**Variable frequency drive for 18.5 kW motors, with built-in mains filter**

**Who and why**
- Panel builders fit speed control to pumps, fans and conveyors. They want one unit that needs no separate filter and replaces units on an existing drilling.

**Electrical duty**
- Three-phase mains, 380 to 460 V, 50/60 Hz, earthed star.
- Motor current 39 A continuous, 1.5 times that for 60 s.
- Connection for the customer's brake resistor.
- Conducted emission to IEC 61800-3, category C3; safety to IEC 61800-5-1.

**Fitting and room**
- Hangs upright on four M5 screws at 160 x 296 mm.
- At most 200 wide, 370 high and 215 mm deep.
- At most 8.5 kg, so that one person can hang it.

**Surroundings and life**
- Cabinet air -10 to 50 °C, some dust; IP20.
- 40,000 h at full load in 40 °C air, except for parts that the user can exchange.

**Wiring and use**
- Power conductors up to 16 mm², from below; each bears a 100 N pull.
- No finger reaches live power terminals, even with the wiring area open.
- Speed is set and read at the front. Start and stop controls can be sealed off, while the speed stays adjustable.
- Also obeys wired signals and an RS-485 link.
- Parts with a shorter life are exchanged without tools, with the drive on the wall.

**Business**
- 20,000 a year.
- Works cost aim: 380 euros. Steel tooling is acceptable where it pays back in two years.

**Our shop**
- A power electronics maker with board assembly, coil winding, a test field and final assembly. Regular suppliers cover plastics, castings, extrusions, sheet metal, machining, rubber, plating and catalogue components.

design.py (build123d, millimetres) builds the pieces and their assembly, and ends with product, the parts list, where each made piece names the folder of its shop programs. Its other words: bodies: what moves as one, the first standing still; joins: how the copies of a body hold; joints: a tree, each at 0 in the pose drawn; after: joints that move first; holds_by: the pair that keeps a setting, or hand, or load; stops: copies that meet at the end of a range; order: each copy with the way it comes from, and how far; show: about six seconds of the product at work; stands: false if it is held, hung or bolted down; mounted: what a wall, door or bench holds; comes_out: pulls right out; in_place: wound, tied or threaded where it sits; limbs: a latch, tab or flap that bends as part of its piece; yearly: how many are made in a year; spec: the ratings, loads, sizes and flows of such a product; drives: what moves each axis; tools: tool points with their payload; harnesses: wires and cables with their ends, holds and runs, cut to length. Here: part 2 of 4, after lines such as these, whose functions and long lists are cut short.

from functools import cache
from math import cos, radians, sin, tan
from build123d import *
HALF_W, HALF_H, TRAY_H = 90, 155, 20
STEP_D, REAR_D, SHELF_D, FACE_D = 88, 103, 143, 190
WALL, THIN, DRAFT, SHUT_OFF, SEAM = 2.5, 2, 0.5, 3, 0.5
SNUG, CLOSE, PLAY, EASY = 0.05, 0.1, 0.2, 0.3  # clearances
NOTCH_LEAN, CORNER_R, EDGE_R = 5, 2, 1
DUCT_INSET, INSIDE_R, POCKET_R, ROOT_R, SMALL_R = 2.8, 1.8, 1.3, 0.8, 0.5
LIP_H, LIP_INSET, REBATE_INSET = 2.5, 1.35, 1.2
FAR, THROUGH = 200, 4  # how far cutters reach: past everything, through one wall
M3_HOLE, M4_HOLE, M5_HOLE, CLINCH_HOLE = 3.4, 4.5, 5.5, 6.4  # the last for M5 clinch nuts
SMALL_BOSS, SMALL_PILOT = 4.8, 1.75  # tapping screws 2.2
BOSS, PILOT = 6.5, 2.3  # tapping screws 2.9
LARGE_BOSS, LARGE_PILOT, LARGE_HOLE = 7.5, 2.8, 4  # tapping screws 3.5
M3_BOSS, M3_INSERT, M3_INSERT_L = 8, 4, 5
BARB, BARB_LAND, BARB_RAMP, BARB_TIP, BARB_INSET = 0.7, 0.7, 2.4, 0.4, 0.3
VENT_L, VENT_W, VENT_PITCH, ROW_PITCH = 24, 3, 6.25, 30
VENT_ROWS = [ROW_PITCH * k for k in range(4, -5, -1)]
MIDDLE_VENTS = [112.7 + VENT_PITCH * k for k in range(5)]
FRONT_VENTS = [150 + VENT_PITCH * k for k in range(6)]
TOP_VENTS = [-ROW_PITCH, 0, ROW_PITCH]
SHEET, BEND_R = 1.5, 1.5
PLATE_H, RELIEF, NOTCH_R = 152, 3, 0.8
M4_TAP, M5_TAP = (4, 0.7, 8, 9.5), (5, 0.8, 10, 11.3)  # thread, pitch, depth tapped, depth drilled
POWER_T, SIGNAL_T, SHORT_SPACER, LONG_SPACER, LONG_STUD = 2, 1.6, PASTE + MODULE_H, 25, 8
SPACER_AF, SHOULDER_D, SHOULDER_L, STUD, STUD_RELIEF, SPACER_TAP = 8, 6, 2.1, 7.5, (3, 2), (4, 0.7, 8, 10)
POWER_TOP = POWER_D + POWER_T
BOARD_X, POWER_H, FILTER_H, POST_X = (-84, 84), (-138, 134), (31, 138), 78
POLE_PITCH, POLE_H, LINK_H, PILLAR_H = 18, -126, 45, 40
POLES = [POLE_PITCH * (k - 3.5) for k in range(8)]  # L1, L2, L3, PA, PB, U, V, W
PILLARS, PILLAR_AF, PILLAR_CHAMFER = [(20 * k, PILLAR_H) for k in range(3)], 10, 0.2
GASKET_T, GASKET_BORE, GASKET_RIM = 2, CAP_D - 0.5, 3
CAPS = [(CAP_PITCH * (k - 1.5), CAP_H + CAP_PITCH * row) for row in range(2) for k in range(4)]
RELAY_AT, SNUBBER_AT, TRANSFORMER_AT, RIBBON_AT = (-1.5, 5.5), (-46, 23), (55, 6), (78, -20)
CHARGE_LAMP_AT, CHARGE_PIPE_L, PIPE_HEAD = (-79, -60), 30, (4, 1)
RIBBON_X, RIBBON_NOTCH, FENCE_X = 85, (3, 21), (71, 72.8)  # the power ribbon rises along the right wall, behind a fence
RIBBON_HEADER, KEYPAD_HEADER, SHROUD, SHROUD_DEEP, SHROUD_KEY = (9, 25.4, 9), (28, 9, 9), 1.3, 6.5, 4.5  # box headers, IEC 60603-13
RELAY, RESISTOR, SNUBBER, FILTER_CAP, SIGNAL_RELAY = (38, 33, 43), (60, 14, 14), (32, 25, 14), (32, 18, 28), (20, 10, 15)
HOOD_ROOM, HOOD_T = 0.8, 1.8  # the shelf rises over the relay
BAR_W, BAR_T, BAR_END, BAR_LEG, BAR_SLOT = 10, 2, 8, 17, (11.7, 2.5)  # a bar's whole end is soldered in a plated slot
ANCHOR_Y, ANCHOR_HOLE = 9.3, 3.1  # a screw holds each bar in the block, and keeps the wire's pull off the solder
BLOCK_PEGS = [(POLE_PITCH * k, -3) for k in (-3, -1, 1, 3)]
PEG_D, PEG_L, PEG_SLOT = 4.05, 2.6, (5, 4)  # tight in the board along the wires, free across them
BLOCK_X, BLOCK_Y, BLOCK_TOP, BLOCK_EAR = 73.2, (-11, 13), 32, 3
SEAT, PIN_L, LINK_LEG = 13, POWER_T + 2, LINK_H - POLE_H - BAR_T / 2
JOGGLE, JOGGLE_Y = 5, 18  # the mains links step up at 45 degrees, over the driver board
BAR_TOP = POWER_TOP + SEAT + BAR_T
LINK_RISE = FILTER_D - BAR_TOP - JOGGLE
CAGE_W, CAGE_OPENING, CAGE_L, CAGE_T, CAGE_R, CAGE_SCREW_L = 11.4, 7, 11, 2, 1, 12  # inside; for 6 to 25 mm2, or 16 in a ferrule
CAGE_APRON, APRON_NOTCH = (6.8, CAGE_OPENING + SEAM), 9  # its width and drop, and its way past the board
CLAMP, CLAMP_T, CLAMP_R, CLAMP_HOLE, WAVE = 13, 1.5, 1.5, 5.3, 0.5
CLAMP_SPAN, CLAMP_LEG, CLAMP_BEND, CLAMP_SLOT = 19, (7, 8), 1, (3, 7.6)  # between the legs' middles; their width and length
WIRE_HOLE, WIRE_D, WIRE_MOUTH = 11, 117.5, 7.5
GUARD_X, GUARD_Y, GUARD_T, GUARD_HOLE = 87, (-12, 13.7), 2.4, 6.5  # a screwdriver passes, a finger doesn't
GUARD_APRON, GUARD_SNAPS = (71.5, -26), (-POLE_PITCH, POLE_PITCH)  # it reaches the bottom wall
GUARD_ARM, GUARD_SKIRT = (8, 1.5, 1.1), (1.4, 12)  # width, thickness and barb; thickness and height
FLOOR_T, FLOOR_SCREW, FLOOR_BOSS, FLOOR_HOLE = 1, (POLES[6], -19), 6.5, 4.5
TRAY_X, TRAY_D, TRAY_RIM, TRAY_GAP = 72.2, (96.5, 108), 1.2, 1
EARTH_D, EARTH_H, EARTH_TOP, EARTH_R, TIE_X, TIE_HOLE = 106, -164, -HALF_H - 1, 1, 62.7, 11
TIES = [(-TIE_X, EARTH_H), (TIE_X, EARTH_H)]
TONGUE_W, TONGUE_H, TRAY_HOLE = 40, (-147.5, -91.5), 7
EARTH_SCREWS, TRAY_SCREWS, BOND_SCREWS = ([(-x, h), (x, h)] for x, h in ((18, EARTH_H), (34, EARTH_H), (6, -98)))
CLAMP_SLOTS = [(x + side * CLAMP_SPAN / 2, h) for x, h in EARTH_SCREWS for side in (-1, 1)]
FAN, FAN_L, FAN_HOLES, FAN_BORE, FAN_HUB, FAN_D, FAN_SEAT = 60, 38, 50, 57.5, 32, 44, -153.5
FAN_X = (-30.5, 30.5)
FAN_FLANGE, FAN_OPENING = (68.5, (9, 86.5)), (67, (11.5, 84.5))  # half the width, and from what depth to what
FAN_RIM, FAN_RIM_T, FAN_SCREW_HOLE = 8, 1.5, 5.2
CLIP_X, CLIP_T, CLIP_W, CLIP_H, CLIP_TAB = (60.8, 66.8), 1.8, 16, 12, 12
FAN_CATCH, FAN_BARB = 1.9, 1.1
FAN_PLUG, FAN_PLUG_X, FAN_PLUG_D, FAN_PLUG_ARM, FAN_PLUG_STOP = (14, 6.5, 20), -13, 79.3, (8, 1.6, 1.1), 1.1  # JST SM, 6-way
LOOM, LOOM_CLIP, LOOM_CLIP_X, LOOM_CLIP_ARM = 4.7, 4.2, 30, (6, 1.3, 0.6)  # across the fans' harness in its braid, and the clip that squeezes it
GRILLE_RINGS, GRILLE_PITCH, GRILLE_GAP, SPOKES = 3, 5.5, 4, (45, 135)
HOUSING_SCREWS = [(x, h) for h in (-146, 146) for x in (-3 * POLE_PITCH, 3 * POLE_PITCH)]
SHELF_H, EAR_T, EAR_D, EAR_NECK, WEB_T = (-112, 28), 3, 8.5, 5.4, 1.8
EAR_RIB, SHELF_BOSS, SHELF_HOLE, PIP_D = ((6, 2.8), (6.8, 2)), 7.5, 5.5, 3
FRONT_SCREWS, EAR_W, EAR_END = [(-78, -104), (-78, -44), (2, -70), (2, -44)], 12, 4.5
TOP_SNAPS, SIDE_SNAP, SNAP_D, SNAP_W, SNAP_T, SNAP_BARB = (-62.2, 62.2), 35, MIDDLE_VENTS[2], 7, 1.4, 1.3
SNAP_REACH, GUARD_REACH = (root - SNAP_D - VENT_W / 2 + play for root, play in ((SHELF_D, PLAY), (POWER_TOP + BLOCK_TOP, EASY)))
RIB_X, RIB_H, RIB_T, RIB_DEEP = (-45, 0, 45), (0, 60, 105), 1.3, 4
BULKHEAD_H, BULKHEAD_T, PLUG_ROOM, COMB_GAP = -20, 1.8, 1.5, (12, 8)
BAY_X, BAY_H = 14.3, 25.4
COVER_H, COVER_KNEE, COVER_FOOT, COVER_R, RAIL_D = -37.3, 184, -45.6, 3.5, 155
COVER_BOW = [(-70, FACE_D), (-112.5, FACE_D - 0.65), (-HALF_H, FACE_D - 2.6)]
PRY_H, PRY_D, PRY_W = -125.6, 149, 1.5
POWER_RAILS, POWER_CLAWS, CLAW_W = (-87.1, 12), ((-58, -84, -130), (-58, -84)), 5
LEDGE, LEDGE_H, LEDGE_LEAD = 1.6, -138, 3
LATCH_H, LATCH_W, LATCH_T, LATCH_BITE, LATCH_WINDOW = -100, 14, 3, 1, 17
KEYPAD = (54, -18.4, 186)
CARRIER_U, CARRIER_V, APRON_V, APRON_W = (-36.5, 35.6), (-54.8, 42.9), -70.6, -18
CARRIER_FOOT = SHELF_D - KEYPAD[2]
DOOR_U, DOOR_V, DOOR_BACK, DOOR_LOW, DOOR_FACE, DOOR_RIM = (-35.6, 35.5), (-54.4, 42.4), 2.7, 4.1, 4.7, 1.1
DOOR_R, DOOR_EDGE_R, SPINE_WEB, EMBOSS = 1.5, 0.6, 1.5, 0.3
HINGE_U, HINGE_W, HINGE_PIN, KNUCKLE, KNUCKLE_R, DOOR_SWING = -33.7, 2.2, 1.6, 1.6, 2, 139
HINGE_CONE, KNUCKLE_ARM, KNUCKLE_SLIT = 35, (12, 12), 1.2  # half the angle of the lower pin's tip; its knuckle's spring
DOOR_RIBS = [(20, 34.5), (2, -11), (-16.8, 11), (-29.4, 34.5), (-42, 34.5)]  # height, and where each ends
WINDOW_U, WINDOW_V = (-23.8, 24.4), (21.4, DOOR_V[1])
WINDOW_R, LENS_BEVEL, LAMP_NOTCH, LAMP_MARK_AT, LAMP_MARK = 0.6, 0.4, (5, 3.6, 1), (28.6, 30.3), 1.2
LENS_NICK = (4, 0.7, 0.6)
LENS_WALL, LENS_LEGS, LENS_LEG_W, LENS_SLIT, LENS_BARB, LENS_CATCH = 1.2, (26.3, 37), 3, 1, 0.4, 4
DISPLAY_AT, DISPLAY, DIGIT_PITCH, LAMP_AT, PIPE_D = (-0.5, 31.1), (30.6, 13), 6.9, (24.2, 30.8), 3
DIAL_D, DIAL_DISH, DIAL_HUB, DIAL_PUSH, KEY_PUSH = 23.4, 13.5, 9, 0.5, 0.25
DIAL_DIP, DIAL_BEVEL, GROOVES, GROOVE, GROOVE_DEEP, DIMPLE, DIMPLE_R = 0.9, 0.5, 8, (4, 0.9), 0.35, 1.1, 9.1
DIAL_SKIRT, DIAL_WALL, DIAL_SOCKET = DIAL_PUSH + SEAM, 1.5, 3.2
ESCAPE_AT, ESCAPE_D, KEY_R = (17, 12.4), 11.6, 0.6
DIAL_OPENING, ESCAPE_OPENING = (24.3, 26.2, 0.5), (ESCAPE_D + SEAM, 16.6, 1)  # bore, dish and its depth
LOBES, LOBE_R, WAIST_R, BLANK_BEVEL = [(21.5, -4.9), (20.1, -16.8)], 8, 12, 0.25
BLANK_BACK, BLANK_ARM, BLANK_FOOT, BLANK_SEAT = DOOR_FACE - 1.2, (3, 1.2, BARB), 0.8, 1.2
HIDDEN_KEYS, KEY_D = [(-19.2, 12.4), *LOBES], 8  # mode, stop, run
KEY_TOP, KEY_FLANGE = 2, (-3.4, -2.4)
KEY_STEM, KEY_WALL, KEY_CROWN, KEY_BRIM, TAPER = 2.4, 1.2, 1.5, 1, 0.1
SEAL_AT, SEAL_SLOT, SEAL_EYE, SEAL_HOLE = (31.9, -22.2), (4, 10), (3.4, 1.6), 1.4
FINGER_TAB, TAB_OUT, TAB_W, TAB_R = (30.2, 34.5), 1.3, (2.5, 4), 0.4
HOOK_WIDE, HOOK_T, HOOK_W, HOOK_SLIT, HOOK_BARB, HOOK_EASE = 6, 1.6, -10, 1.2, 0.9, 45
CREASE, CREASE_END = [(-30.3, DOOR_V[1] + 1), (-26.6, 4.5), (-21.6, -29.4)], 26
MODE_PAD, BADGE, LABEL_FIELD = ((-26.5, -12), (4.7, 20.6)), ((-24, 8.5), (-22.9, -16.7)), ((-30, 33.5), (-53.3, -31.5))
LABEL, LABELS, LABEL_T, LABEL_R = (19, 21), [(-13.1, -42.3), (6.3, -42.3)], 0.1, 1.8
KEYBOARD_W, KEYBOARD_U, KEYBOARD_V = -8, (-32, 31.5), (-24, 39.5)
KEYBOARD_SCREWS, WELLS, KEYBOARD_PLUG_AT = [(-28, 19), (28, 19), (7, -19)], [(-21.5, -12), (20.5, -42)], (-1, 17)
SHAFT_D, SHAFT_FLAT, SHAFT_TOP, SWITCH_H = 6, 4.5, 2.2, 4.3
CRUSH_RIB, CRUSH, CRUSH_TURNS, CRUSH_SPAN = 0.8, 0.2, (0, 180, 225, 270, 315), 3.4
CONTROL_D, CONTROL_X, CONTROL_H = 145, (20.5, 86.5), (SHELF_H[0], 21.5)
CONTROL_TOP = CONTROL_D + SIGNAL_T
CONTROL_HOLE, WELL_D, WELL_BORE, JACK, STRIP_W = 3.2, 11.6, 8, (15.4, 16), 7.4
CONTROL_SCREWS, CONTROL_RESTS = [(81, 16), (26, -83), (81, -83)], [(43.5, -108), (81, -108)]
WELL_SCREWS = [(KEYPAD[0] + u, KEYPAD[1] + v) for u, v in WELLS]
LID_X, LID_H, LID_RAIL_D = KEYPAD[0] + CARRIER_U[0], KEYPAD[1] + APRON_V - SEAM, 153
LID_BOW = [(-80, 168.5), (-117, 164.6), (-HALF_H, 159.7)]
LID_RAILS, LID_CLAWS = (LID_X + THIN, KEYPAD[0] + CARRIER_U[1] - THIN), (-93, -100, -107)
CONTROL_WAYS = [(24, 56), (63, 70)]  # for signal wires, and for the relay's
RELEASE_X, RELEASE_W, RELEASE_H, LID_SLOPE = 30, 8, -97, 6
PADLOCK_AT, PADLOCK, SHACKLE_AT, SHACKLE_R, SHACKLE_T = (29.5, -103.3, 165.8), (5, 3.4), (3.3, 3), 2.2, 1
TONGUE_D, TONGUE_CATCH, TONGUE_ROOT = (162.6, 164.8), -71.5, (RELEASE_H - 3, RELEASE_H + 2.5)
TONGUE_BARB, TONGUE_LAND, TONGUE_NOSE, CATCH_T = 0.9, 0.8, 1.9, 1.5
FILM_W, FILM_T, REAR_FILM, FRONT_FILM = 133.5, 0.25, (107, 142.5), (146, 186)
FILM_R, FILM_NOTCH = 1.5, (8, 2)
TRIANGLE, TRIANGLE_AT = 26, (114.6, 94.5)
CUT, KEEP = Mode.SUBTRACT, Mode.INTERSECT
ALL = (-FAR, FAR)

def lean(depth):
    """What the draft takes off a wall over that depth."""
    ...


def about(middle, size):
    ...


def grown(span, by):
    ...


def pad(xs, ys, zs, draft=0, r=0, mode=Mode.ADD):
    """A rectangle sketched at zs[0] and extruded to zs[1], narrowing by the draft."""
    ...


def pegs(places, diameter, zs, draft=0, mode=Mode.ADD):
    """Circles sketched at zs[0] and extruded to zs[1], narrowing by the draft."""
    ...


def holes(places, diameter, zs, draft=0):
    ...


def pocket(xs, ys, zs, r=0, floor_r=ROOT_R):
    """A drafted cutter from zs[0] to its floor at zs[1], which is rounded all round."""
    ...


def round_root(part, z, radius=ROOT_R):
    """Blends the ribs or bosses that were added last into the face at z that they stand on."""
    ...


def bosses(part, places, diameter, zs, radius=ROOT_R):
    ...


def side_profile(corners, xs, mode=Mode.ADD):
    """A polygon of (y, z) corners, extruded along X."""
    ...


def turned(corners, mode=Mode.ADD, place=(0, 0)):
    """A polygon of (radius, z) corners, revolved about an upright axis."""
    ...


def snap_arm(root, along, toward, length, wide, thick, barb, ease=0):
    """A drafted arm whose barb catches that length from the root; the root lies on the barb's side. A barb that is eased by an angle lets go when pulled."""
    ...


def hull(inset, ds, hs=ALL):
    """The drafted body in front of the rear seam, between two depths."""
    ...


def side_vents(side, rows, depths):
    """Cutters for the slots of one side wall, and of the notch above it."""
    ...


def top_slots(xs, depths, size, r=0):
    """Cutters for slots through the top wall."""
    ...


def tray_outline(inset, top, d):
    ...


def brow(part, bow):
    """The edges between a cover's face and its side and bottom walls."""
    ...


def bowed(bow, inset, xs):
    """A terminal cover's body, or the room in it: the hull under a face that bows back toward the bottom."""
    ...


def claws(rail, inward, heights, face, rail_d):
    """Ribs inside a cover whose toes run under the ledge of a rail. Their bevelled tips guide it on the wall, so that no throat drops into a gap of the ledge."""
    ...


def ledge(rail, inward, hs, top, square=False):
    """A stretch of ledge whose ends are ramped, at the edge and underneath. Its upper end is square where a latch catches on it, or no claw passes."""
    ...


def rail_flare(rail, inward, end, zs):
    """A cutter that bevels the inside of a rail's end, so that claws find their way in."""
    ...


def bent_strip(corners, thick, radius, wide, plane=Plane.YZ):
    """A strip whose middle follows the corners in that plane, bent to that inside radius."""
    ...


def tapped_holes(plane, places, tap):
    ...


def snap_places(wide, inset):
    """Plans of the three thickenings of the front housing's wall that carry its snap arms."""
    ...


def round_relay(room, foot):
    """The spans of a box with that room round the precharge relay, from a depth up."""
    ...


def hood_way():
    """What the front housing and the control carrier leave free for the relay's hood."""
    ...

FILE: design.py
def middle_room():
    """The room in the middle housing: open at both ends, and rounded under the shelf between them."""
    with BuildPart() as room:
        add(hull(WALL, (REAR_D, SHELF_D - WALL), SHELF_H))
        fillet(room.faces().sort_by(Axis.Z)[-1].edges().filter_by(Axis.Y), ROOT_R)
        for hs in ((-FAR, SHELF_H[0]), (SHELF_H[1], FAR)):
            add(hull(WALL, (REAR_D, SHELF_D + LIP_H), hs))
    return room.part


def make_middle_housing():
    under, ear, control_screws = SHELF_D - WALL, REAR_D + LIP_H + PLAY, CONTROL_SCREWS + WELL_SCREWS
    with BuildPart() as part:
        add(hull(0, (REAR_D, SHELF_D)))
        add(hull(LIP_INSET, (SHELF_D, SHELF_D + LIP_H), (SHELF_H[1] + 1, FAR)))
        for xs, hs in snap_places(SNAP_W + 2, -1):
            pad(xs, hs, (SHELF_D, SHELF_D + LIP_H), mode=CUT)
        add(middle_room(), mode=CUT)
        add(hull(REBATE_INSET, (REAR_D, ear)), mode=CUT)
        # a closed hood over the relay
        add(pocket(*round_relay(HOOD_ROOM + HOOD_T, SHELF_D), POCKET_R + HOOD_T, ROOT_R + HOOD_T))
        add(pocket(*round_relay(HOOD_ROOM, under), POCKET_R), mode=CUT)
        with BuildSketch(Plane.XZ.offset(HALF_H)):  # a hole for each power wire, and windows for the guard's barbs
            with Locations(*[(x, WIRE_D) for x in POLES]):
                Circle(WIRE_HOLE / 2)
            with Locations(*[(x, SNAP_D) for x in GUARD_SNAPS]):
                Rectangle(GUARD_ARM[0] + 2 * PLAY, VENT_W)
        extrude(amount=-2 * WALL, mode=CUT)
        pad(about(0, TONGUE_W + 1), about(-HALF_H, 2 * THROUGH), (REAR_D, EARTH_D + SHEET + EASY), DRAFT, mode=CUT)
        # screw ears
        for x, h in HOUSING_SCREWS:
            way = h / abs(h)
            pad(about(x, EAR_NECK), (h, (HALF_H - 1) * way), (ear, ear + EAR_T))
            for d, size in zip((ear, SHELF_D), EAR_RIB):
                with BuildSketch(Plane.XY.offset(d)):
                    with Locations((x, (HALF_H - WALL) * way)):
                        Rectangle(*size)
            loft(ruled=True)
        pegs(HOUSING_SCREWS, EAR_D, (ear + EAR_T, REAR_D), DRAFT)
        holes(HOUSING_SCREWS, LARGE_HOLE, (REAR_D, ear + EAR_T), DRAFT)
        # a comb under the shelf holds the bars down, with 28 of creepage from tooth to tooth
        pad((-BLOCK_X, BLOCK_X), (SHELF_H[0], SHELF_H[0] + WEB_T), (under, BAR_TOP + PLAY), DRAFT)
        fillet(part.edges().sort_by_distance((0, SHELF_H[0] + WEB_T, under))[0], ROOT_R)
        with BuildSketch(Plane.XY.offset(BAR_TOP)):
            with Locations((0, SHELF_H[0])), GridLocations(POLE_PITCH, 0, len(POLES) + 1, 1):
                Rectangle(COMB_GAP[0], 2 * THROUGH)
        extrude(amount=COMB_GAP[1], taper=2 * DRAFT, mode=CUT)
        # the ribbon's fence and way, the light pipe's hole, two ribs that locate the front housing, bosses
        ribbon_way = grown(about(RIBBON_AT[1], RIBBON_HEADER[1]), PLUG_ROOM)
        pad(FENCE_X, ribbon_way, (under, POWER_TOP + THROUGH), DRAFT)
        fillet(part.edges().sort_by_distance((FENCE_X[0], RIBBON_AT[1], under))[0], ROOT_R)
        pad((FENCE_X[1], RIBBON_X + PLUG_ROOM), ribbon_way, (under, SHELF_D), r=EDGE_R, mode=CUT)
        holes([CHARGE_LAMP_AT], PIPE_D, (under, SHELF_D))
        for rail, inward, end in zip(POWER_RAILS, (1, -1), (BAY_H - WALL, RELAY_AT[1] - RELAY[1] / 2 - HOOD_T)):
            pad((rail + inward * PLAY / 2, rail + inward * (PLAY / 2 + RIB_T)), (BULKHEAD_H + BULKHEAD_T, end), (SHELF_D, SHELF_D + LIP_H), DRAFT)
        bosses(part, control_screws, BOSS, (SHELF_D, CONTROL_D))
        bosses(part, CONTROL_RESTS, PIP_D, (SHELF_D, CONTROL_D))
        bosses(part, control_screws, BOSS, (under, under - SHELF_BOSS))
        bosses(part, FRONT_SCREWS, M3_BOSS, (under, under - SHELF_BOSS))
        holes(control_screws, PILOT, (CONTROL_D, under - SHELF_HOLE), DRAFT)
        holes(FRONT_SCREWS, M3_INSERT, (SHELF_D, under - SHELF_HOLE))
        hidden = side_vents(1, VENT_ROWS, MIDDLE_VENTS) + top_slots(TOP_VENTS, MIDDLE_VENTS, (VENT_L, VENT_W)) + top_slots(TOP_SNAPS, [SNAP_D], (SNAP_W + 2 * PLAY, VENT_W))
        add(side_vents(-1, VENT_ROWS, MIDDLE_VENTS) + hidden, mode=CUT)
    return part.part


def cover_seam(gap):
    """Side view of the power cover's seam, lowered by the gap for the cover's own edge."""
    return [(COVER_H - gap + (-PLAY if gap else PLAY), FAR), (COVER_H - gap, COVER_KNEE), (COVER_FOOT - gap, RAIL_D)]


def keypad_bay(grow):
    flare = lean(FACE_D - SHELF_D)
    pad((BAY_X + flare - grow, FAR), (-FAR, BAY_H - flare + grow), (SHELF_D, FACE_D), -DRAFT, mode=CUT)


def front_room():
    with BuildPart() as room:
        add(hull(WALL, (SHELF_D, FACE_D - WALL)))
        fillet(room.faces().sort_by(Axis.Z)[-1].edges(), ROOT_R)
        keypad_bay(WALL)
        pad(ALL, about(BULKHEAD_H, BULKHEAD_T), (FACE_D, SHELF_D - WALL), DRAFT, mode=CUT)  # keeps a hand from the filter while the cover is off
        for xs, hs in [(about(x, RIB_T), (BULKHEAD_H, FAR)) for x in RIB_X] + [(ALL, about(h, RIB_T)) for h in RIB_H]:  # ribs behind the face
            pad(xs, hs, (FACE_D - WALL, FACE_D - WALL - RIB_DEEP), 2 * DRAFT, mode=CUT)
    return room.part


def make_front_housing():
    ceiling, rim = FACE_D - WALL, SHELF_D + LIP_H + PLAY
    with BuildPart() as part:
        add(hull(0, (SHELF_D, FACE_D)))
        fillet(part.faces().sort_by(Axis.Z)[-1].edges(), EDGE_R)
        keypad_bay(0)
        add(front_room(), mode=CUT)
        add(hull(REBATE_INSET, (SHELF_D, rim), (SHELF_H[1] + SEAM, FAR)), mode=CUT)
        add(hood_way(), mode=CUT)
        # two rails remain beside the power cover
        side_profile(cover_seam(0) + [(-FAR, RAIL_D), (-FAR, FAR)], ALL, CUT)
        pad((POWER_RAILS[0], FAR), (-FAR, SHELF_H[0]), (SHELF_D, RAIL_D), DRAFT, mode=CUT)
        pad((-FAR, 0), about(PRY_H, PRY_W), about(PRY_D, VENT_W), mode=CUT)
        # ledges, with gaps for the latch and over the four screw ears
        left, right = POWER_RAILS
        gaps, notch = [about(h, EAR_W + 2 * SEAM) for _, h in FRONT_SCREWS], about(LATCH_H, LATCH_W)
        add([ledge(left, 1, hs, RAIL_D) for hs in ((LEDGE_H, gaps[0][0]), (gaps[0][1], gaps[1][0]))])
        add([ledge(right, -1, hs, RAIL_D) for hs in ((notch[1], gaps[2][0]), (gaps[2][1], gaps[3][0]))])
        add(ledge(right, -1, (SHELF_H[0] + PLAY, notch[0]), RAIL_D, square=True))
        for (x, h), rail, inward in zip(FRONT_SCREWS, (left, left, right, right), (1, 1, -1, -1)):
            pad((rail - inward * SEAM, x), about(h, EAR_W + 2 * SEAM), (FACE_D, SHELF_D + WALL), DRAFT, mode=CUT)
            pad((rail - inward, x + inward * EAR_END), about(h, EAR_W), (SHELF_D, SHELF_D + WALL), r=ROOT_R)
        holes(FRONT_SCREWS, M3_HOLE, (SHELF_D, SHELF_D + WALL))
        # snap arms into the middle housing
        inside = WALL + lean(SHELF_D - REAR_D)
        add([pad(xs, hs, (SHELF_D, rim), mode=Mode.PRIVATE) for xs, hs in snap_places(SNAP_W + PLAY, REBATE_INSET - 2 * PLAY)])
        add([pad(grown(xs, 2 * PLAY), grown(hs, 2 * PLAY), (ceiling, rim), DRAFT, mode=Mode.PRIVATE) for xs, hs in snap_places(SNAP_W + PLAY, THIN)])
        for x in TOP_SNAPS:
            snap_arm((x, HALF_H - inside, SHELF_D), (0, 0, -1), (0, 1, 0), SNAP_REACH, SNAP_W, SNAP_T, SNAP_BARB)
        snap_arm((HALF_W - inside, SIDE_SNAP, SHELF_D), (0, 0, -1), (1, 0, 0), SNAP_REACH, SNAP_W, SNAP_T, SNAP_BARB)
        hidden = side_vents(1, VENT_ROWS[:3], FRONT_VENTS) + top_slots(TOP_VENTS, FRONT_VENTS, (VENT_L, VENT_W))
        add(side_vents(-1, VENT_ROWS[:5], FRONT_VENTS) + hidden, mode=CUT)
    return part.part


def make_power_cover():
    xs = (-FAR, BAY_X + lean(FACE_D - SHELF_D))
    left, right = POWER_RAILS
    ceiling = FACE_D - WALL + CLOSE
    with BuildPart() as part:
        add(bowed(COVER_BOW, 0, xs))
        fillet(part.edges().sort_by_distance((BAY_X, -HALF_H, (SHELF_D + FACE_D) / 2))[0], COVER_R)
        fillet(brow(part, COVER_BOW), EDGE_R)
        add(bowed(COVER_BOW, WALL, xs), mode=CUT)
        side_profile(cover_seam(SEAM) + [(COVER_FOOT - SEAM, 0), (FAR, 0), (FAR, FAR)], ALL, CUT)
        pad((-FAR, left + EASY), ALL, (SHELF_D, RAIL_D + PLAY), DRAFT, mode=CUT)
        pad(ALL, (SHELF_H[0] - SEAM / 2, FAR), (SHELF_D, RAIL_D + PLAY), DRAFT, mode=CUT)
        claws(left, 1, POWER_CLAWS[0], lambda h: ceiling, RAIL_D)
        claws(right, -1, POWER_CLAWS[1], lambda h: ceiling, RAIL_D)
        # latch arm, pressed through a window in the right wall
        pad((right - 1, FAR), about(LATCH_H, LATCH_WINDOW), (RAIL_D, FACE_D - WALL), DRAFT, mode=CUT)
        outer = right - LEDGE + LATCH_BITE + lean(ceiling - RAIL_D)
        pad((outer - LATCH_T, outer), about(LATCH_H, LATCH_W), (ceiling, RAIL_D - THIN), DRAFT)
    return part.part


def make_control_cover():
    xs = (LID_X, FAR)
    with BuildPart() as part:
        add(bowed(LID_BOW, 0, xs))
        pad(ALL, (LID_H + lean(FACE_D - SHELF_D) / 2, FAR), (SHELF_D, FAR), -DRAFT, mode=CUT)
        fillet([e for e in part.faces().sort_by(Axis.Z)[-1].edges() if e.center().Y < LID_H - 1], EDGE_R)
        add(bowed(LID_BOW, THIN, xs), mode=CUT)
        pad(ALL, (SHELF_H[0] - SNUG, FAR), (SHELF_D, LID_RAIL_D + PLAY), DRAFT, mode=CUT)
        for rail, inward in zip(LID_RAILS, (1, -1)):
            claws(rail, inward, LID_CLAWS, lambda h: LID_BOW[0][1] + (h - LID_BOW[0][0]) * tan(radians(LID_SLOPE)) - THIN / 2, LID_RAIL_D)
        for way in CONTROL_WAYS:  # the control wires leave in front of the terminal guard, the power wires behind it
            pad(way, about(-HALF_H, 2 * THROUGH), (SHELF_D, RAIL_D), DRAFT, mode=CUT)
        # latch tongue behind the release notch
        (low, high), (heel, root), catch = TONGUE_D, TONGUE_ROOT, TONGUE_CATCH + PLAY
        barb = [(catch + TONGUE_NOSE, low), (catch + TONGUE_NOSE, high - PLAY), (catch + TONGUE_LAND, high + TONGUE_BARB), (catch, high + TONGUE_BARB), (catch, high)]
        side_profile([(heel, low), *barb, (root, high), (root, high + THIN / 2), (heel, high + THIN / 2)], about(RELEASE_X, RELEASE_W - 2 * SEAM))
        with BuildSketch(Plane.XY.offset(high)):
            SlotCenterPoint((RELEASE_X, LID_H - 1), (RELEASE_X, RELEASE_H + RELEASE_W / 2), RELEASE_W)
        extrude(amount=THROUGH, mode=CUT)
        with BuildSketch(Plane(Pos(PADLOCK_AT) * Rot(LID_SLOPE, 0, 0))):  # sunk padlock
            with Locations(SHACKLE_AT):
                Circle(SHACKLE_R)
                Circle(SHACKLE_R - SHACKLE_T, mode=CUT)
                Rectangle(*PADLOCK, align=(Align.CENTER, Align.MAX), mode=CUT)
                with Locations((-SHACKLE_R, 0)):
                    Rectangle(SHACKLE_T, SHACKLE_R, align=(Align.MIN, Align.MAX))
            Rectangle(*PADLOCK)
        extrude(amount=THIN, mode=CUT)
    return part.part


def clip_gap():
    with BuildPart() as room:
        pad(grown(CLIP_X, -CLIP_T), ALL, (0, CLIP_H - CLIP_T), DRAFT)
        fillet(room.faces().sort_by(Axis.Z)[-1].edges().filter_by(Axis.Y), EDGE_R)
    return room.part


def fan_clip():
    """A U-shaped spring whose outer leg catches behind the housing's wall and ends outside it, in a tab to pinch."""
    outer, ys = CLIP_X[1], about(0, CLIP_W)
    with BuildPart() as part:
        pad(CLIP_X, ys, (0, CLIP_H), DRAFT)
        fillet(part.faces().sort_by(Axis.Z)[-1].edges().filter_by(Axis.Y), EDGE_R + CLIP_T)
        add(clip_gap(), mode=CUT)
        pad((outer - CLIP_T, outer), ys, (0, -CLIP_TAB), DRAFT)
        with BuildSketch(Plane.XZ):
            root, tip = outer - BARB_INSET, outer + FAN_BARB
            Polygon((root, FAN_CATCH), (tip, FAN_CATCH), (tip, FAN_CATCH + BARB_LAND * FAN_BARB), (root, FAN_CATCH + BARB_TIP + BARB_RAMP * FAN_BARB), align=None)
        extrude(amount=CLIP_W / 2 - BARB_INSET, both=True)
    return part.part


def carrier_arms():
    """The snap arms that hold the fans' plug and their harness against the carrier's rim: place, height of the catch, and sizes."""
    rim = FAN_D - FAN_PLUG_D + FAN_PLUG[1] / 2
    return [((FAN_PLUG_X, rim - FAN_PLUG[1]), FAN_PLUG[2] + SNUG, FAN_PLUG_ARM), ((LOOM_CLIP_X, rim - LOOM_CLIP), LOOM_CLIP, LOOM_CLIP_ARM)]


def arm_window(place, high, arm):
    """The room under an arm's barb, down through the carrier; its three open sides lean."""
    (x, y), (wide, _, barb) = place, arm
    flare = (high + THIN) * tan(radians(SHUT_OFF))
    with BuildPart() as room:
        pad(about(x, wide + 2 * flare), about(y, 2 * (barb + SEAM + flare)), (-THIN, high), SHUT_OFF)
        pad(ALL, (y, FAR), ALL, mode=KEEP)
    return room.part

def make_fan_carrier():
    """Two clips hold it: pinched together, they free it and are the grip to draw it out by."""
    half, depths = FAN_FLANGE
    with BuildPart() as part:
        with BuildSketch():
            with Locations((0, FAN_D - sum(depths) / 2)):
                RectangleRounded(2 * half, depths[1] - depths[0], CORNER_R)
            with Locations((-half, 0), (half, 0)):
                Rectangle(2 * (half - CLIP_X[0] - CLIP_T), CLIP_W + 2 * RIB_T, mode=CUT)
            with Locations(*[(x, 0) for x in FAN_X]):
                for ring in range(GRILLE_RINGS):
                    Circle(FAN_BORE / 2 - GRILLE_PITCH * ring, mode=CUT)
                    Circle(FAN_BORE / 2 - GRILLE_PITCH * ring - GRILLE_GAP)
                for turn in SPOKES:
                    Rectangle(FAN, THIN, rotation=turn)
                with GridLocations(FAN_HOLES, FAN_HOLES, 2, 2):
                    Circle(FAN_SCREW_HOLE / 2, mode=CUT)
        extrude(amount=-THIN)
        for side in (-1, 1):
            pad(about(0, 2 * FAN), about(side * ((FAN + FAN_RIM_T) / 2 + SMALL_R), FAN_RIM_T), (0, FAN_RIM), DRAFT, SMALL_R)
            round_root(part, 0, SMALL_R)
        for place, high, arm in carrier_arms():
            add(arm_window(place, high, arm), mode=CUT)
            snap_arm((*place, 0), (0, 0, 1), (0, 1, 0), high, *arm)
        pegs([(end, FAN_D - FAN_PLUG_D) for end in about(FAN_PLUG_X, FAN_PLUG[0] + THIN + PLAY)], THIN, (0, FAN_PLUG_STOP), DRAFT)  # they take the push and pull of plugging
        clip = fan_clip()
        with PolarLocations(0, 2):
            add(clip)
    return part.part


def make_earth_plate():
    knee, end = TONGUE_H
    with BuildPart() as part:
        extrude(tray_outline(TRAY_RIM + TRAY_GAP, EARTH_TOP, EARTH_D), SHEET)
        with BuildSketch(Plane.YZ) as side:  # tongue to the heat sink
            outer, inner = [(knee + SHEET, EARTH_D + SHEET), (knee, STEP_D)], [(knee + SHEET, STEP_D + SHEET), (knee, EARTH_D)]
            Polygon((EARTH_TOP, EARTH_D), (EARTH_TOP, EARTH_D + SHEET), outer[0], inner[0], (end, STEP_D + SHEET), (end, STEP_D), outer[1], inner[1], align=None)
            for corners, radius in ((outer, BEND_R + SHEET), (inner, BEND_R)):
                fillet([side.vertices().sort_by_distance((*c, 0))[0] for c in corners], radius)
        extrude(amount=TONGUE_W / 2, both=True)
        fillet(part.edges().filter_by(Axis.Z).filter_by_position(Axis.Y, -FAR, EARTH_TOP + PLAY), EARTH_R)
        for places, diameter in ((TIES, TIE_HOLE), (EARTH_SCREWS, CLINCH_HOLE), (TRAY_SCREWS, M3_HOLE), (BOND_SCREWS, M4_HOLE)):
            holes(places, diameter, (STEP_D, FAR))
        for x, h in CLAMP_SLOTS:
            pad(about(x, CLAMP_SLOT[0]), about(h, CLAMP_SLOT[1]), (EARTH_D, FAR), r=NOTCH_R, mode=CUT)
    return part.part


def make_top_film(span):
    deep = span[1] - span[0]
    with BuildPart() as part:
        pad(about(0, FILM_W), about(0, deep), (0, FILM_T), r=FILM_R)
        pad(about(0, FILM_NOTCH[0]), about(deep / 2, 2 * FILM_NOTCH[1]), (0, FILM_T), r=SMALL_R, mode=CUT)
    return part.part


def make_label():
    with BuildPart() as part:
        pad(about(0, LABEL[0]), about(0, LABEL[1]), (0, LABEL_T), r=LABEL_R)
    return part.part


def make_warning_triangle():
    with BuildPart() as part:
        with BuildSketch() as plan:
            RegularPolygon(TRIANGLE / 2 / cos(radians(30)), 3)
            fillet(plan.vertices(), SMALL_R)
        extrude(amount=LABEL_T)
    return part.part


# ---------------------------------------------------------------- keypad


def carrier_room():
    with BuildPart() as room:
        for low, top in ((CARRIER_V[0] + THIN, -THIN), (-FAR, APRON_W - THIN)):
            add(pocket(grown(CARRIER_U, -THIN), (low, CARRIER_V[1] - THIN), (CARRIER_FOOT, top), POCKET_R))
        for u, inward in zip(grown(CARRIER_U, -THIN), (1, -1)):
            add(rail_flare(u, inward, SHELF_H[0] - KEYPAD[1] - PLAY, (CARRIER_FOOT, LID_RAIL_D - KEYPAD[2])))
    return room.part


def make_control_carrier():
    rail_w, rail_v = LID_RAIL_D - KEYPAD[2], SHELF_H[0] - KEYPAD[1]
    floor = CONTROL_TOP - KEYPAD[2]
    inner = grown(CARRIER_U, -THIN)
    with BuildPart() as part:
        for low, top in ((CARRIER_V[0], 0), (APRON_V, APRON_W), (rail_v, rail_w)):
            pad(CARRIER_U, (low, CARRIER_V[1]), (CARRIER_FOOT, top), DRAFT)
        add(carrier_room(), mode=CUT)
        add(Pos(-Vector(KEYPAD)) * hood_way(), mode=CUT)
        # ledges and catch for the control cover
        for u, inward in zip(inner, (1, -1)):
            add(ledge(u, inward, (rail_v + THIN, APRON_V - 1), rail_w, square=True))
        catch = TONGUE_CATCH - KEYPAD[1]
        pad(about(RELEASE_X - KEYPAD[0], RELEASE_W), (catch - CATCH_T, catch), (APRON_W - THIN, TONGUE_D[1] + PLAY - KEYPAD[2]))
        # screw wells and bosses for the display board
        bosses(part, WELLS, WELL_D, (-THIN, floor))
        holes(WELLS, WELL_BORE, (0, floor + THIN), DRAFT)
        holes(WELLS, CONTROL_HOLE, (floor, floor + THIN))
        bosses(part, KEYBOARD_SCREWS, SMALL_BOSS, (-THIN, KEYBOARD_W), SMALL_R)
        holes(KEYBOARD_SCREWS, SMALL_PILOT, (KEYBOARD_W, -THIN / 2))
        # openings in the face
        face = (0, -THIN)
        pad(about(DISPLAY_AT[0], DISPLAY[0] + 4 * PLAY), about(DISPLAY_AT[1], DISPLAY[1] + 4 * PLAY), face, mode=CUT)
        for places, diameter in (([(0, 0)], DIAL_HUB + 2 * EASY), ([ESCAPE_AT], ESCAPE_D), (HIDDEN_KEYS, KEY_D), ([LAMP_AT], PIPE_D)):
            holes(places, diameter + 2 * PLAY, face)
        for u, inward in zip(grown(WINDOW_U, -2 * PLAY), (1, -1)):
            for v in LENS_LEGS:
                pad((u - (SNUG + RIB_T) * inward, u - SNUG * inward), about(v, LENS_LEG_W), (-THIN, -LENS_CATCH), DRAFT)
                pad((u - SNUG * inward, u + (LENS_WALL + LENS_BARB + PLAY) * inward), about(v, LENS_LEG_W + PLAY), face, mode=CUT)
        # hinge knuckles
        with BuildSketch(Plane.XZ.offset(-DOOR_V[1]), Plane.XZ.offset(-DOOR_V[0] - KNUCKLE)):
            with Locations((HINGE_U, HINGE_W)):
                Circle(KNUCKLE_R)
                Rectangle(2 * KNUCKLE_R, HINGE_W, align=(Align.CENTER, Align.MAX))
                Circle((HINGE_PIN + PLAY) / 2, mode=CUT)
        extrude(amount=KNUCKLE)
        # two slits leave the lower knuckle on a springy arm
        u, v, slit = CARRIER_U[0] + KNUCKLE_ARM[0], DOOR_V[0] + THIN, (0, -KNUCKLE_ARM[1])
        pad((-FAR, u + KNUCKLE_SLIT), (v, v + KNUCKLE_SLIT), slit, DRAFT, mode=CUT)
        pad((u, u + KNUCKLE_SLIT), (-FAR, v + KNUCKLE_SLIT), slit, DRAFT, mode=CUT)
        # catch for the door's hook
        u, v = SEAL_AT
        edge = DOOR_U[1] - HOOK_T - CLOSE
        pad((edge - RIB_T, edge), about(v, HOOK_WIDE + 2 * THIN), (-THIN, HOOK_W), DRAFT)
        pad((edge, FAR), about(v, HOOK_WIDE + 2 * SEAM), (HOOK_W, 0), mode=CUT)
        pad((edge - THIN, FAR), about(v, HOOK_WIDE + 2 * SEAM), (HOOK_W - THROUGH, HOOK_W), mode=CUT)
        # eye for a seal wire
        pad(about(u, SEAL_EYE[0]), about(v, SEAL_EYE[1]), (0, DOOR_FACE - EMBOSS), DRAFT)
        pad(about(u, SEAL_HOLE), about(v, SEAL_EYE[1] + 2 * PLAY), (-THIN - ROOT_R, DOOR_BACK + EASY), DRAFT, mode=CUT)
    return part.part


def lobes(grow, w):
    """The outline of the blank over the stop and run keys."""
    with BuildSketch(Plane.XY.offset(w)) as plan:
        with Locations(*LOBES):
            Circle(LOBE_R + grow)
        waist = (LOBES[0][1] + LOBES[1][1]) / 2
        fillet(plan.vertices().filter_by_position(Axis.Y, *about(waist, LOBE_R)), WAIST_R - grow)
    return plan.sketch


def make_door():
    spine = HINGE_U - DOOR_U[0]
    back = HINGE_W - spine
    with BuildPart() as part:
        pad((HINGE_U, DOOR_U[1]), DOOR_V, (back, DOOR_FACE), DRAFT)
        fillet([e for e in part.edges() if e.center().X > 0 and e.length < DOOR_FACE], DOOR_R)
        fillet([e for e in part.faces().sort_by(Axis.Z)[-1].edges() if e.center().X > HINGE_U + spine], DOOR_EDGE_R)
        pad((HINGE_U + spine + SPINE_WEB, DOOR_U[1] - DOOR_RIM), grown(DOOR_V, -DOOR_RIM), (back, DOOR_BACK), mode=CUT)
        # the field outside the crease sinks toward the hinge
        rise = Vector(CREASE_END - HINGE_U, 0, DOOR_FACE - DOOR_LOW)
        with BuildSketch(Plane((0, 0, DOOR_LOW - HINGE_U * rise.Z / rise.X), x_dir=rise, z_dir=rise.cross(Vector(0, 1, 0)))):
            with BuildLine():
                ThreePointArc(*CREASE)
                Polyline(CREASE[2], (FAR, CREASE[2][1]), (FAR, -FAR), (-FAR, -FAR), (-FAR, CREASE[0][1]), CREASE[0])
            make_face()
        extrude(amount=THROUGH, mode=CUT)
        pad(*MODE_PAD, (DOOR_BACK + 1, DOOR_FACE + EMBOSS))
        pad(*BADGE, (DOOR_FACE - EMBOSS, DOOR_FACE), mode=CUT)
        pad(*LABEL_FIELD, (DOOR_BACK + 1, DOOR_FACE + LABEL_T), r=SMALL_R)
        # round spine with a pin at each end
        with BuildSketch(Plane.XZ.offset(-DOOR_V[1])):
            with Locations((HINGE_U, HINGE_W)):
                Circle(spine)
        extrude(amount=DOOR_V[1] - DOOR_V[0])
        for v in DOOR_V:
            pad((-FAR, HINGE_U + KNUCKLE_R + 2 * EASY), about(v, 2 * (KNUCKLE + PLAY)), ALL, mode=CUT)
        with BuildSketch(Plane.XY.offset(HINGE_W)):  # the plain upper pin goes in first, then the coned lower one snaps in
            low, high, flank = DOOR_V[0] + KNUCKLE, DOOR_V[1] - PLAY, HINGE_U + HINGE_PIN / 2
            tip = flank - BARB * tan(radians(HINGE_CONE))
            Polygon((HINGE_U, low - BARB), (tip, low - BARB), (flank, low), (flank, high), (HINGE_U, high), align=None)
        revolve(axis=Axis((HINGE_U, 0, HINGE_W), (0, 1, 0)))
        add([pad((HINGE_U + spine, end), about(v, DOOR_RIM), (DOOR_BACK, back), DRAFT, mode=Mode.PRIVATE) for v, end in DOOR_RIBS])
        # window, lamp notch, dial, escape key and blank
        pad(WINDOW_U, (WINDOW_V[0], FAR), (DOOR_FACE, 0), DRAFT, WINDOW_R, CUT)
        with BuildSketch():
            with Locations(LAMP_AT):
                RectangleRounded(*LAMP_NOTCH)
            with Locations(SEAL_AT):
                SlotOverall(SEAL_SLOT[1], SEAL_SLOT[0], rotation=90)
        extrude(amount=DOOR_FACE, mode=CUT)
        holes([LAMP_MARK_AT], LAMP_MARK, (DOOR_FACE, DOOR_FACE - EMBOSS))
        for place, (bore, dish, deep) in (((0, 0), DIAL_OPENING), (ESCAPE_AT, ESCAPE_OPENING)):
            turned([(0, 0), (bore / 2, 0), (bore / 2, DOOR_FACE - deep), (dish / 2, DOOR_FACE), (0, DOOR_FACE)], CUT, place)
        extrude(lobes(PLAY, DOOR_BACK), THIN, mode=CUT)
        for side, (u, v) in zip((1, -1), LOBES):  # seats for the blank
            pad((u + side * (LOBE_R - BLANK_SEAT), u + side * (LOBE_R + THIN)), about(v, BLANK_ARM[0]), (DOOR_BACK, DOOR_BACK - BLANK_SEAT))
        pad(FINGER_TAB, (DOOR_V[0] - TAB_OUT, DOOR_V[0] + 1), TAB_W, r=TAB_R)
        # hook behind the seal slot
        pad((SEAL_AT[0], FAR), about(SEAL_AT[1], HOOK_WIDE + 2 * HOOK_SLIT), (0, DOOR_BACK), mode=CUT)
        snap_arm((DOOR_U[1] - HOOK_T, SEAL_AT[1], DOOR_BACK), (0, 0, -1), (-1, 0, 0), DOOR_BACK - HOOK_W, HOOK_WIDE, HOOK_T - SNUG, HOOK_BARB, HOOK_EASE)
    return part.part


def make_key_blank():
    with BuildPart() as part:
        extrude(lobes(0, BLANK_BACK), DOOR_FACE - BLANK_BACK)
        chamfer(part.faces().sort_by(Axis.Z)[-1].edges(), BLANK_BEVEL)
        for way, (u, v) in zip((1, -1), LOBES):  # two feet, and two hooks that go in as the blank bows
            pad(about(u + way * (LOBE_R - EASY - BLANK_FOOT / 2), BLANK_FOOT), about(v, BLANK_ARM[0]), (BLANK_BACK, DOOR_BACK), DRAFT)
            snap_arm((u, v + way * LOBE_R, BLANK_BACK), (0, 0, -1), (0, way, 0), BLANK_BACK - DOOR_BACK + CLOSE, *BLANK_ARM)
    return part.part


def make_lens():
    us, vs = grown(WINDOW_U, -2 * PLAY), (WINDOW_V[0] + 2 * PLAY, WINDOW_V[1])
    with BuildPart() as part:
        pad(us, vs, (0, DOOR_FACE), DRAFT, ROOT_R)
        chamfer(part.faces().sort_by(Axis.Z)[-1].edges(), LENS_BEVEL)
        pad(about(sum(us) / 2, LENS_NICK[0]), about(vs[0], 2 * LENS_NICK[1]), (DOOR_FACE, DOOR_FACE - LENS_NICK[2]), mode=CUT)
        add(pocket(grown(us, -LENS_WALL), grown(vs, -LENS_WALL), (0, DOOR_FACE - LENS_WALL), ROOT_R, SMALL_R), mode=CUT)
        for v in LENS_LEGS:  # slits let the legs spring from the pane
            for edge in about(v, LENS_LEG_W + LENS_SLIT):
                pad(ALL, about(edge, LENS_SLIT), (0, DOOR_FACE - LENS_WALL - SMALL_R - CLOSE), DRAFT, mode=CUT)
        pegs([LAMP_AT], PIPE_D, (0, DOOR_FACE), DRAFT)  # light pipe of the power lamp
        pegs([LAMP_AT], PIPE_D, (0, -THIN), DRAFT)
        for u, outward in zip(us, (-1, 1)):
            for v in LENS_LEGS:
                snap_arm((u, v, 0), (0, 0, -1), (outward, 0, 0), LENS_CATCH + PLAY, LENS_LEG_W, LENS_WALL, LENS_BARB)
    return part.part


def shaft_socket():
    """Room for the encoder's shaft, 6 across with a flat at 4.5; seven ribs are crushed as it goes in."""
    inset = (CRUSH_RIB - CRUSH) / 2
    with BuildSketch(Plane.XY.offset(SHAFT_TOP)) as plan:
        Circle(SHAFT_D / 2 + CLOSE)
        with Locations((0, SHAFT_FLAT + CLOSE)):
            Rectangle(SHAFT_D + 1, SHAFT_D, mode=CUT)
        with Locations(*[Rot(0, 0, turn) * Pos(SHAFT_D / 2 + inset, 0) for turn in CRUSH_TURNS], *[(x, SHAFT_FLAT - SHAFT_D / 2 + inset) for x in about(0, CRUSH_SPAN)]):
            Circle(CRUSH_RIB / 2, mode=CUT)
    return plan.sketch


def make_dial():
    radius, hub, skirt, top, foot = DIAL_D / 2, DIAL_HUB / 2, DIAL_SKIRT, DOOR_FACE + PLAY, SHAFT_TOP - DIAL_SOCKET
    with BuildPart() as part:
        with BuildSketch(Plane.XZ):
            with BuildLine():
                side = Polyline((0, top - DIAL_DIP), (0, foot), (hub - TAPER, foot), (hub, DOOR_BACK), (radius - DIAL_WALL - TAPER, DOOR_BACK), (radius - DIAL_WALL, skirt),
                                (radius, skirt), (radius - TAPER, top - DIAL_BEVEL), (radius - TAPER - DIAL_BEVEL, top), (DIAL_DISH / 2, top))
                TangentArc(side @ 0, side @ 1, tangent=(1, 0))
            make_face()
        revolve(axis=Axis.Z)
        fillet(part.edges().filter_by(GeomType.CIRCLE).filter_by_position(Axis.Z, *about(DOOR_BACK, PLAY)), SMALL_R)
        extrude(shaft_socket(), -DIAL_SOCKET, mode=CUT)
        with BuildSketch(Plane.XY.offset(top)):  # grip: grooves with two dimples between each pair
            with PolarLocations((radius + DIAL_DISH / 2) / 2, GROOVES):
                SlotOverall(*GROOVE)
            for third in (1, 2):
                with PolarLocations(DIMPLE_R, GROOVES, 120 * third / GROOVES):
                    Circle(DIMPLE / 2)
        extrude(amount=-GROOVE_DEEP, mode=CUT)
    return part.part


def make_key(diameter, top):
    radius, (foot, flange), tip, under = diameter / 2, KEY_FLANGE, KEYBOARD_W + SWITCH_H, top - KEY_CROWN
    stem, bore = KEY_STEM / 2, diameter / 2 - KEY_WALL
    with BuildPart() as part:
        turned([(0, tip), (stem - TAPER, tip), (stem, under), (bore - TAPER, under), (bore, foot), (radius + KEY_BRIM, foot), (radius + KEY_BRIM, flange), (radius, flange), (radius - TAPER, top), (0, top)])
        fillet(part.faces().sort_by(Axis.Z)[-1].edges(), KEY_R)
        fillet(part.edges().filter_by(GeomType.CIRCLE).filter_by_position(Axis.Z, *about(under, PLAY)), SMALL_R)
    return part.part


# ---------------------------------------------------------------- terminals, bars and magnetics


def terminal_bay(x):
    """The room of one pole: a shaft for its cage between two cross walls, on which the bar lies; the wire enters under the bar, over a sill."""
    bay, shaft, sill = about(x, POLE_PITCH - WEB_T), about(0, CAGE_L + 2 * SEAM), SEAT - CAGE_OPENING
    below, above = grown(shaft, WEB_T)
    with BuildPart() as room:
        add([pocket(bay, ys, (BLOCK_TOP, WALL), SMALL_R + EASY, SMALL_R) for ys in ((-FAR, below), shaft, (above, FAR))])
        pad(about(x, WIRE_MOUTH + 2 * WEB_T), (-FAR, below + SEAM), (WALL, sill), DRAFT, mode=CUT)
        pegs([(x, ANCHOR_Y)], BOSS, (WALL, SEAT), DRAFT, CUT)
        pad(about(x, BAR_W + 2 * EASY), BLOCK_Y, (BLOCK_TOP, SEAT), DRAFT)
        pegs([(x, ANCHOR_Y)], PILOT, (SEAT, WALL), DRAFT)
        pad(about(x, WIRE_MOUTH), (shaft[0] - CAGE_R - CAGE_T - CLOSE, shaft[0] + SEAM), (SEAT, 0), DRAFT)  # the apron runs down behind the sill
    return room.part


def make_terminal_block():
    with BuildPart() as part:
        pad((-BLOCK_X, BLOCK_X), BLOCK_Y, (0, BLOCK_TOP), DRAFT)
        pad(BOARD_X, about(0, EAR_W), (0, BLOCK_EAR), DRAFT, CORNER_R)
        fillet([part.edges().sort_by_distance((x, 0, BLOCK_EAR))[0] for x in (-BLOCK_X, BLOCK_X)], SMALL_R)
        add([terminal_bay(x) for x in POLES], mode=CUT)
        holes([(-POST_X, 0), (POST_X, 0)], M4_HOLE, (0, BLOCK_EAR))
        pegs(BLOCK_PEGS, PEG_D, (0, -PEG_L))
        chamfer(part.edges().group_by(Axis.Z)[0], SMALL_R)
    return part.part


def cage_corners():
    """The middle line of a cage's strip, from the free end of the inner roof to that of the outer one."""
    side, end, floor, roof = (CAGE_W + CAGE_T) / 2, CAGE_W / 2 - CAGE_R, -CAGE_T / 2, CAGE_OPENING + BAR_T + CAGE_T / 2
    return [(end, roof), (-side, roof), (-side, floor), (side, floor), (side, roof + CAGE_T + SNUG), (-end, roof + CAGE_T + SNUG)]


def apron_corners():
    """The middle line of the tab that is bent down from a cage's floor. It shuts the mouth as the cage rises, so that no wire goes in underneath."""
    front = -(CAGE_L + CAGE_T) / 2 - CAGE_R
    return [(front, -CAGE_APRON[1]), (front, -CAGE_T / 2), (0, -CAGE_T / 2)]


def make_terminal_cage():
    """A rising clamp. Its screw stands on the bar and draws it up, so that its floor presses the wire under the bar; turned back against the guard, the screw pushes it open."""
    with BuildPart() as part:
        bent_strip(cage_corners(), CAGE_T, CAGE_R, CAGE_L)
        bent_strip(apron_corners(), CAGE_T, CAGE_R, CAGE_APRON[0], Plane.XZ)
        holes([(0, 0)], M5_TAP[0], (CAGE_OPENING, FAR))
    return part.part


def make_terminal_guard():
    """A clear lid that shuts the power terminals in, from the shelf to the bottom wall, and stays on for wiring. Four barbs catch in the middle housing."""
    (wide, thick, barb), (half, edge) = GUARD_ARM, GUARD_APRON
    with BuildPart() as part:
        pad((-GUARD_X, GUARD_X), GUARD_Y, (0, GUARD_T), r=CORNER_R)
        pad((-half, half), (edge, 0), (0, GUARD_T), r=CORNER_R)
        for x, _ in HOUSING_SCREWS[:2]:
            pad(about(x, EAR_RIB[1][0] + 2 * SEAM), about(edge, EAR_RIB[1][1]), (0, GUARD_T), r=SMALL_R, mode=CUT)
        pad(about(0, 2 * (half - THIN)), about(BLOCK_Y[0] - GUARD_SKIRT[0], GUARD_SKIRT[0]), (0, -GUARD_SKIRT[1]), DRAFT, SMALL_R)
        round_root(part, 0, SMALL_R)
        holes([(x, 0) for x in POLES], GUARD_HOLE, (GUARD_T, 0), DRAFT)
        bosses(part, [FLOOR_SCREW], M3_BOSS, (0, -FLOOR_BOSS))
        holes([FLOOR_SCREW], M3_INSERT, (GUARD_T, -FLOOR_HOLE))
        for root, toward in [((side * GUARD_X, 0, 0), (side, 0, 0)) for side in (-1, 1)] + [((x, edge, 0), (0, -1, 0)) for x in GUARD_SNAPS]:
            snap_arm(root, (0, 0, -1), toward, GUARD_REACH, wide, thick, barb)
            fillet(part.edges().sort_by_distance(Vector(root) - Vector(toward) * thick)[0], SMALL_R)
    return part.part


def make_wire_floor():
    """The floor under the control wires. It is screwed on once the motor is wired, and shuts the guard's holes over PB, U, V and W."""
    (half, edge), (knee, top) = GUARD_APRON, GUARD_Y
    with BuildPart() as part:
        with BuildSketch() as plan:
            Polygon((0, edge + 1), (half - SEAM, edge + 1), (half - SEAM, knee), (GUARD_X - SEAM, knee), (GUARD_X - SEAM, top), (0, top), align=None)
            fillet(plan.vertices(), CORNER_R)
        extrude(amount=FLOOR_T)
        holes([FLOOR_SCREW], M3_HOLE, (0, FLOOR_T))
    return part.part


def bar_corners(leg, rise, joggle=0):
    """The middle line of a bar, from its terminal to its tip in a board that lies so far before it (+) or behind it (-)."""
    low, knee = BAR_T / 2, leg + BAR_T / 2
    step = [(JOGGLE_Y, low), (JOGGLE_Y + joggle, low + joggle)] if joggle else []
    return [(-BAR_END, low), *step, (knee, low + joggle), (knee, low + joggle + rise + (low + PIN_L) * rise / abs(rise))]


def bent_bar(corners):
    with BuildPart() as part:
        bent_strip(corners, BAR_T, BAR_T, BAR_W)
        holes([(0, ANCHOR_Y)], ANCHOR_HOLE, (0, BAR_T))
    return part.part


def make_mains_link():
    return bent_bar(bar_corners(LINK_LEG, LINK_RISE, JOGGLE))


def make_motor_terminal():
    return bent_bar(bar_corners(BAR_LEG, -SEAT))


def clamp_corners():
    left, right = about(0, CLAMP_SPAN)
    return [(left, -CLAMP_LEG[1]), (left, CLAMP_T / 2), (right, CLAMP_T / 2), (right, -CLAMP_LEG[1])]


def make_clamp_washer():
    """The saddle of an earth screw: its legs run in slots of the earth plate, and keep it from turning and the strands from escaping."""
    with BuildPart() as part:
        pad(about(0, CLAMP), about(0, CLAMP), (0, CLAMP_T), r=CLAMP_R)
        bent_strip(clamp_corners(), CLAMP_T, CLAMP_BEND, CLAMP_LEG[0])
        holes([(0, 0)], CLAMP_HOLE, (0, CLAMP_T))
    return part.part


def make_capacitor_gasket():
    """It grips the cans behind the deck, so that they don't hang on their pins, and keeps the duct's dust off the boards."""
    reach = GASKET_BORE / 2 + GASKET_RIM
    with BuildPart() as part:
        pad(*[grown(span, reach) for span in zip(CAPS[0], CAPS[-1])], (0, GASKET_T), r=reach)
        holes(CAPS, GASKET_BORE, (0, GASKET_T))
    return part.part


def make_pillar():
    with BuildPart() as part:
        with BuildSketch():
            RegularPolygon(PILLAR_AF / 2, 6, major_radius=False)
            Circle(M5_TAP[0] / 2, mode=CUT)
        extrude(amount=LONG_SPACER)
        chamfer(part.edges().filter_by(GeomType.CIRCLE), PILLAR_CHAMFER)
    return part.part


def make_short_spacer():
    """Its shoulder seats on the heat sink, so that the boards' earth clamps no plastic; its hexagon keeps the deck on."""
    (root, relief), thread = STUD_RELIEF, SPACER_TAP[0]
    with BuildPart() as part:
        with BuildSketch(Plane.XY.offset(SHOULDER_L)):
            RegularPolygon(SPACER_AF / 2, 6, major_radius=False)
        extrude(amount=SHORT_SPACER - SHOULDER_L)
        turned([(0, -STUD), (root / 2, -STUD), (thread / 2, (thread - root) / 2 - STUD), (thread / 2, -relief), (root / 2, -relief), (root / 2, 0), (SHOULDER_D / 2, 0), (SHOULDER_D / 2, SHOULDER_L), (0, SHOULDER_L)])
        tapped_holes(Plane.XY.offset(SHORT_SPACER), [(0, 0)], SPACER_TAP)
        chamfer(part.edges().filter_by(GeomType.CIRCLE).sort_by(Axis.Z)[-1], PILLAR_CHAMFER)
    return part.part
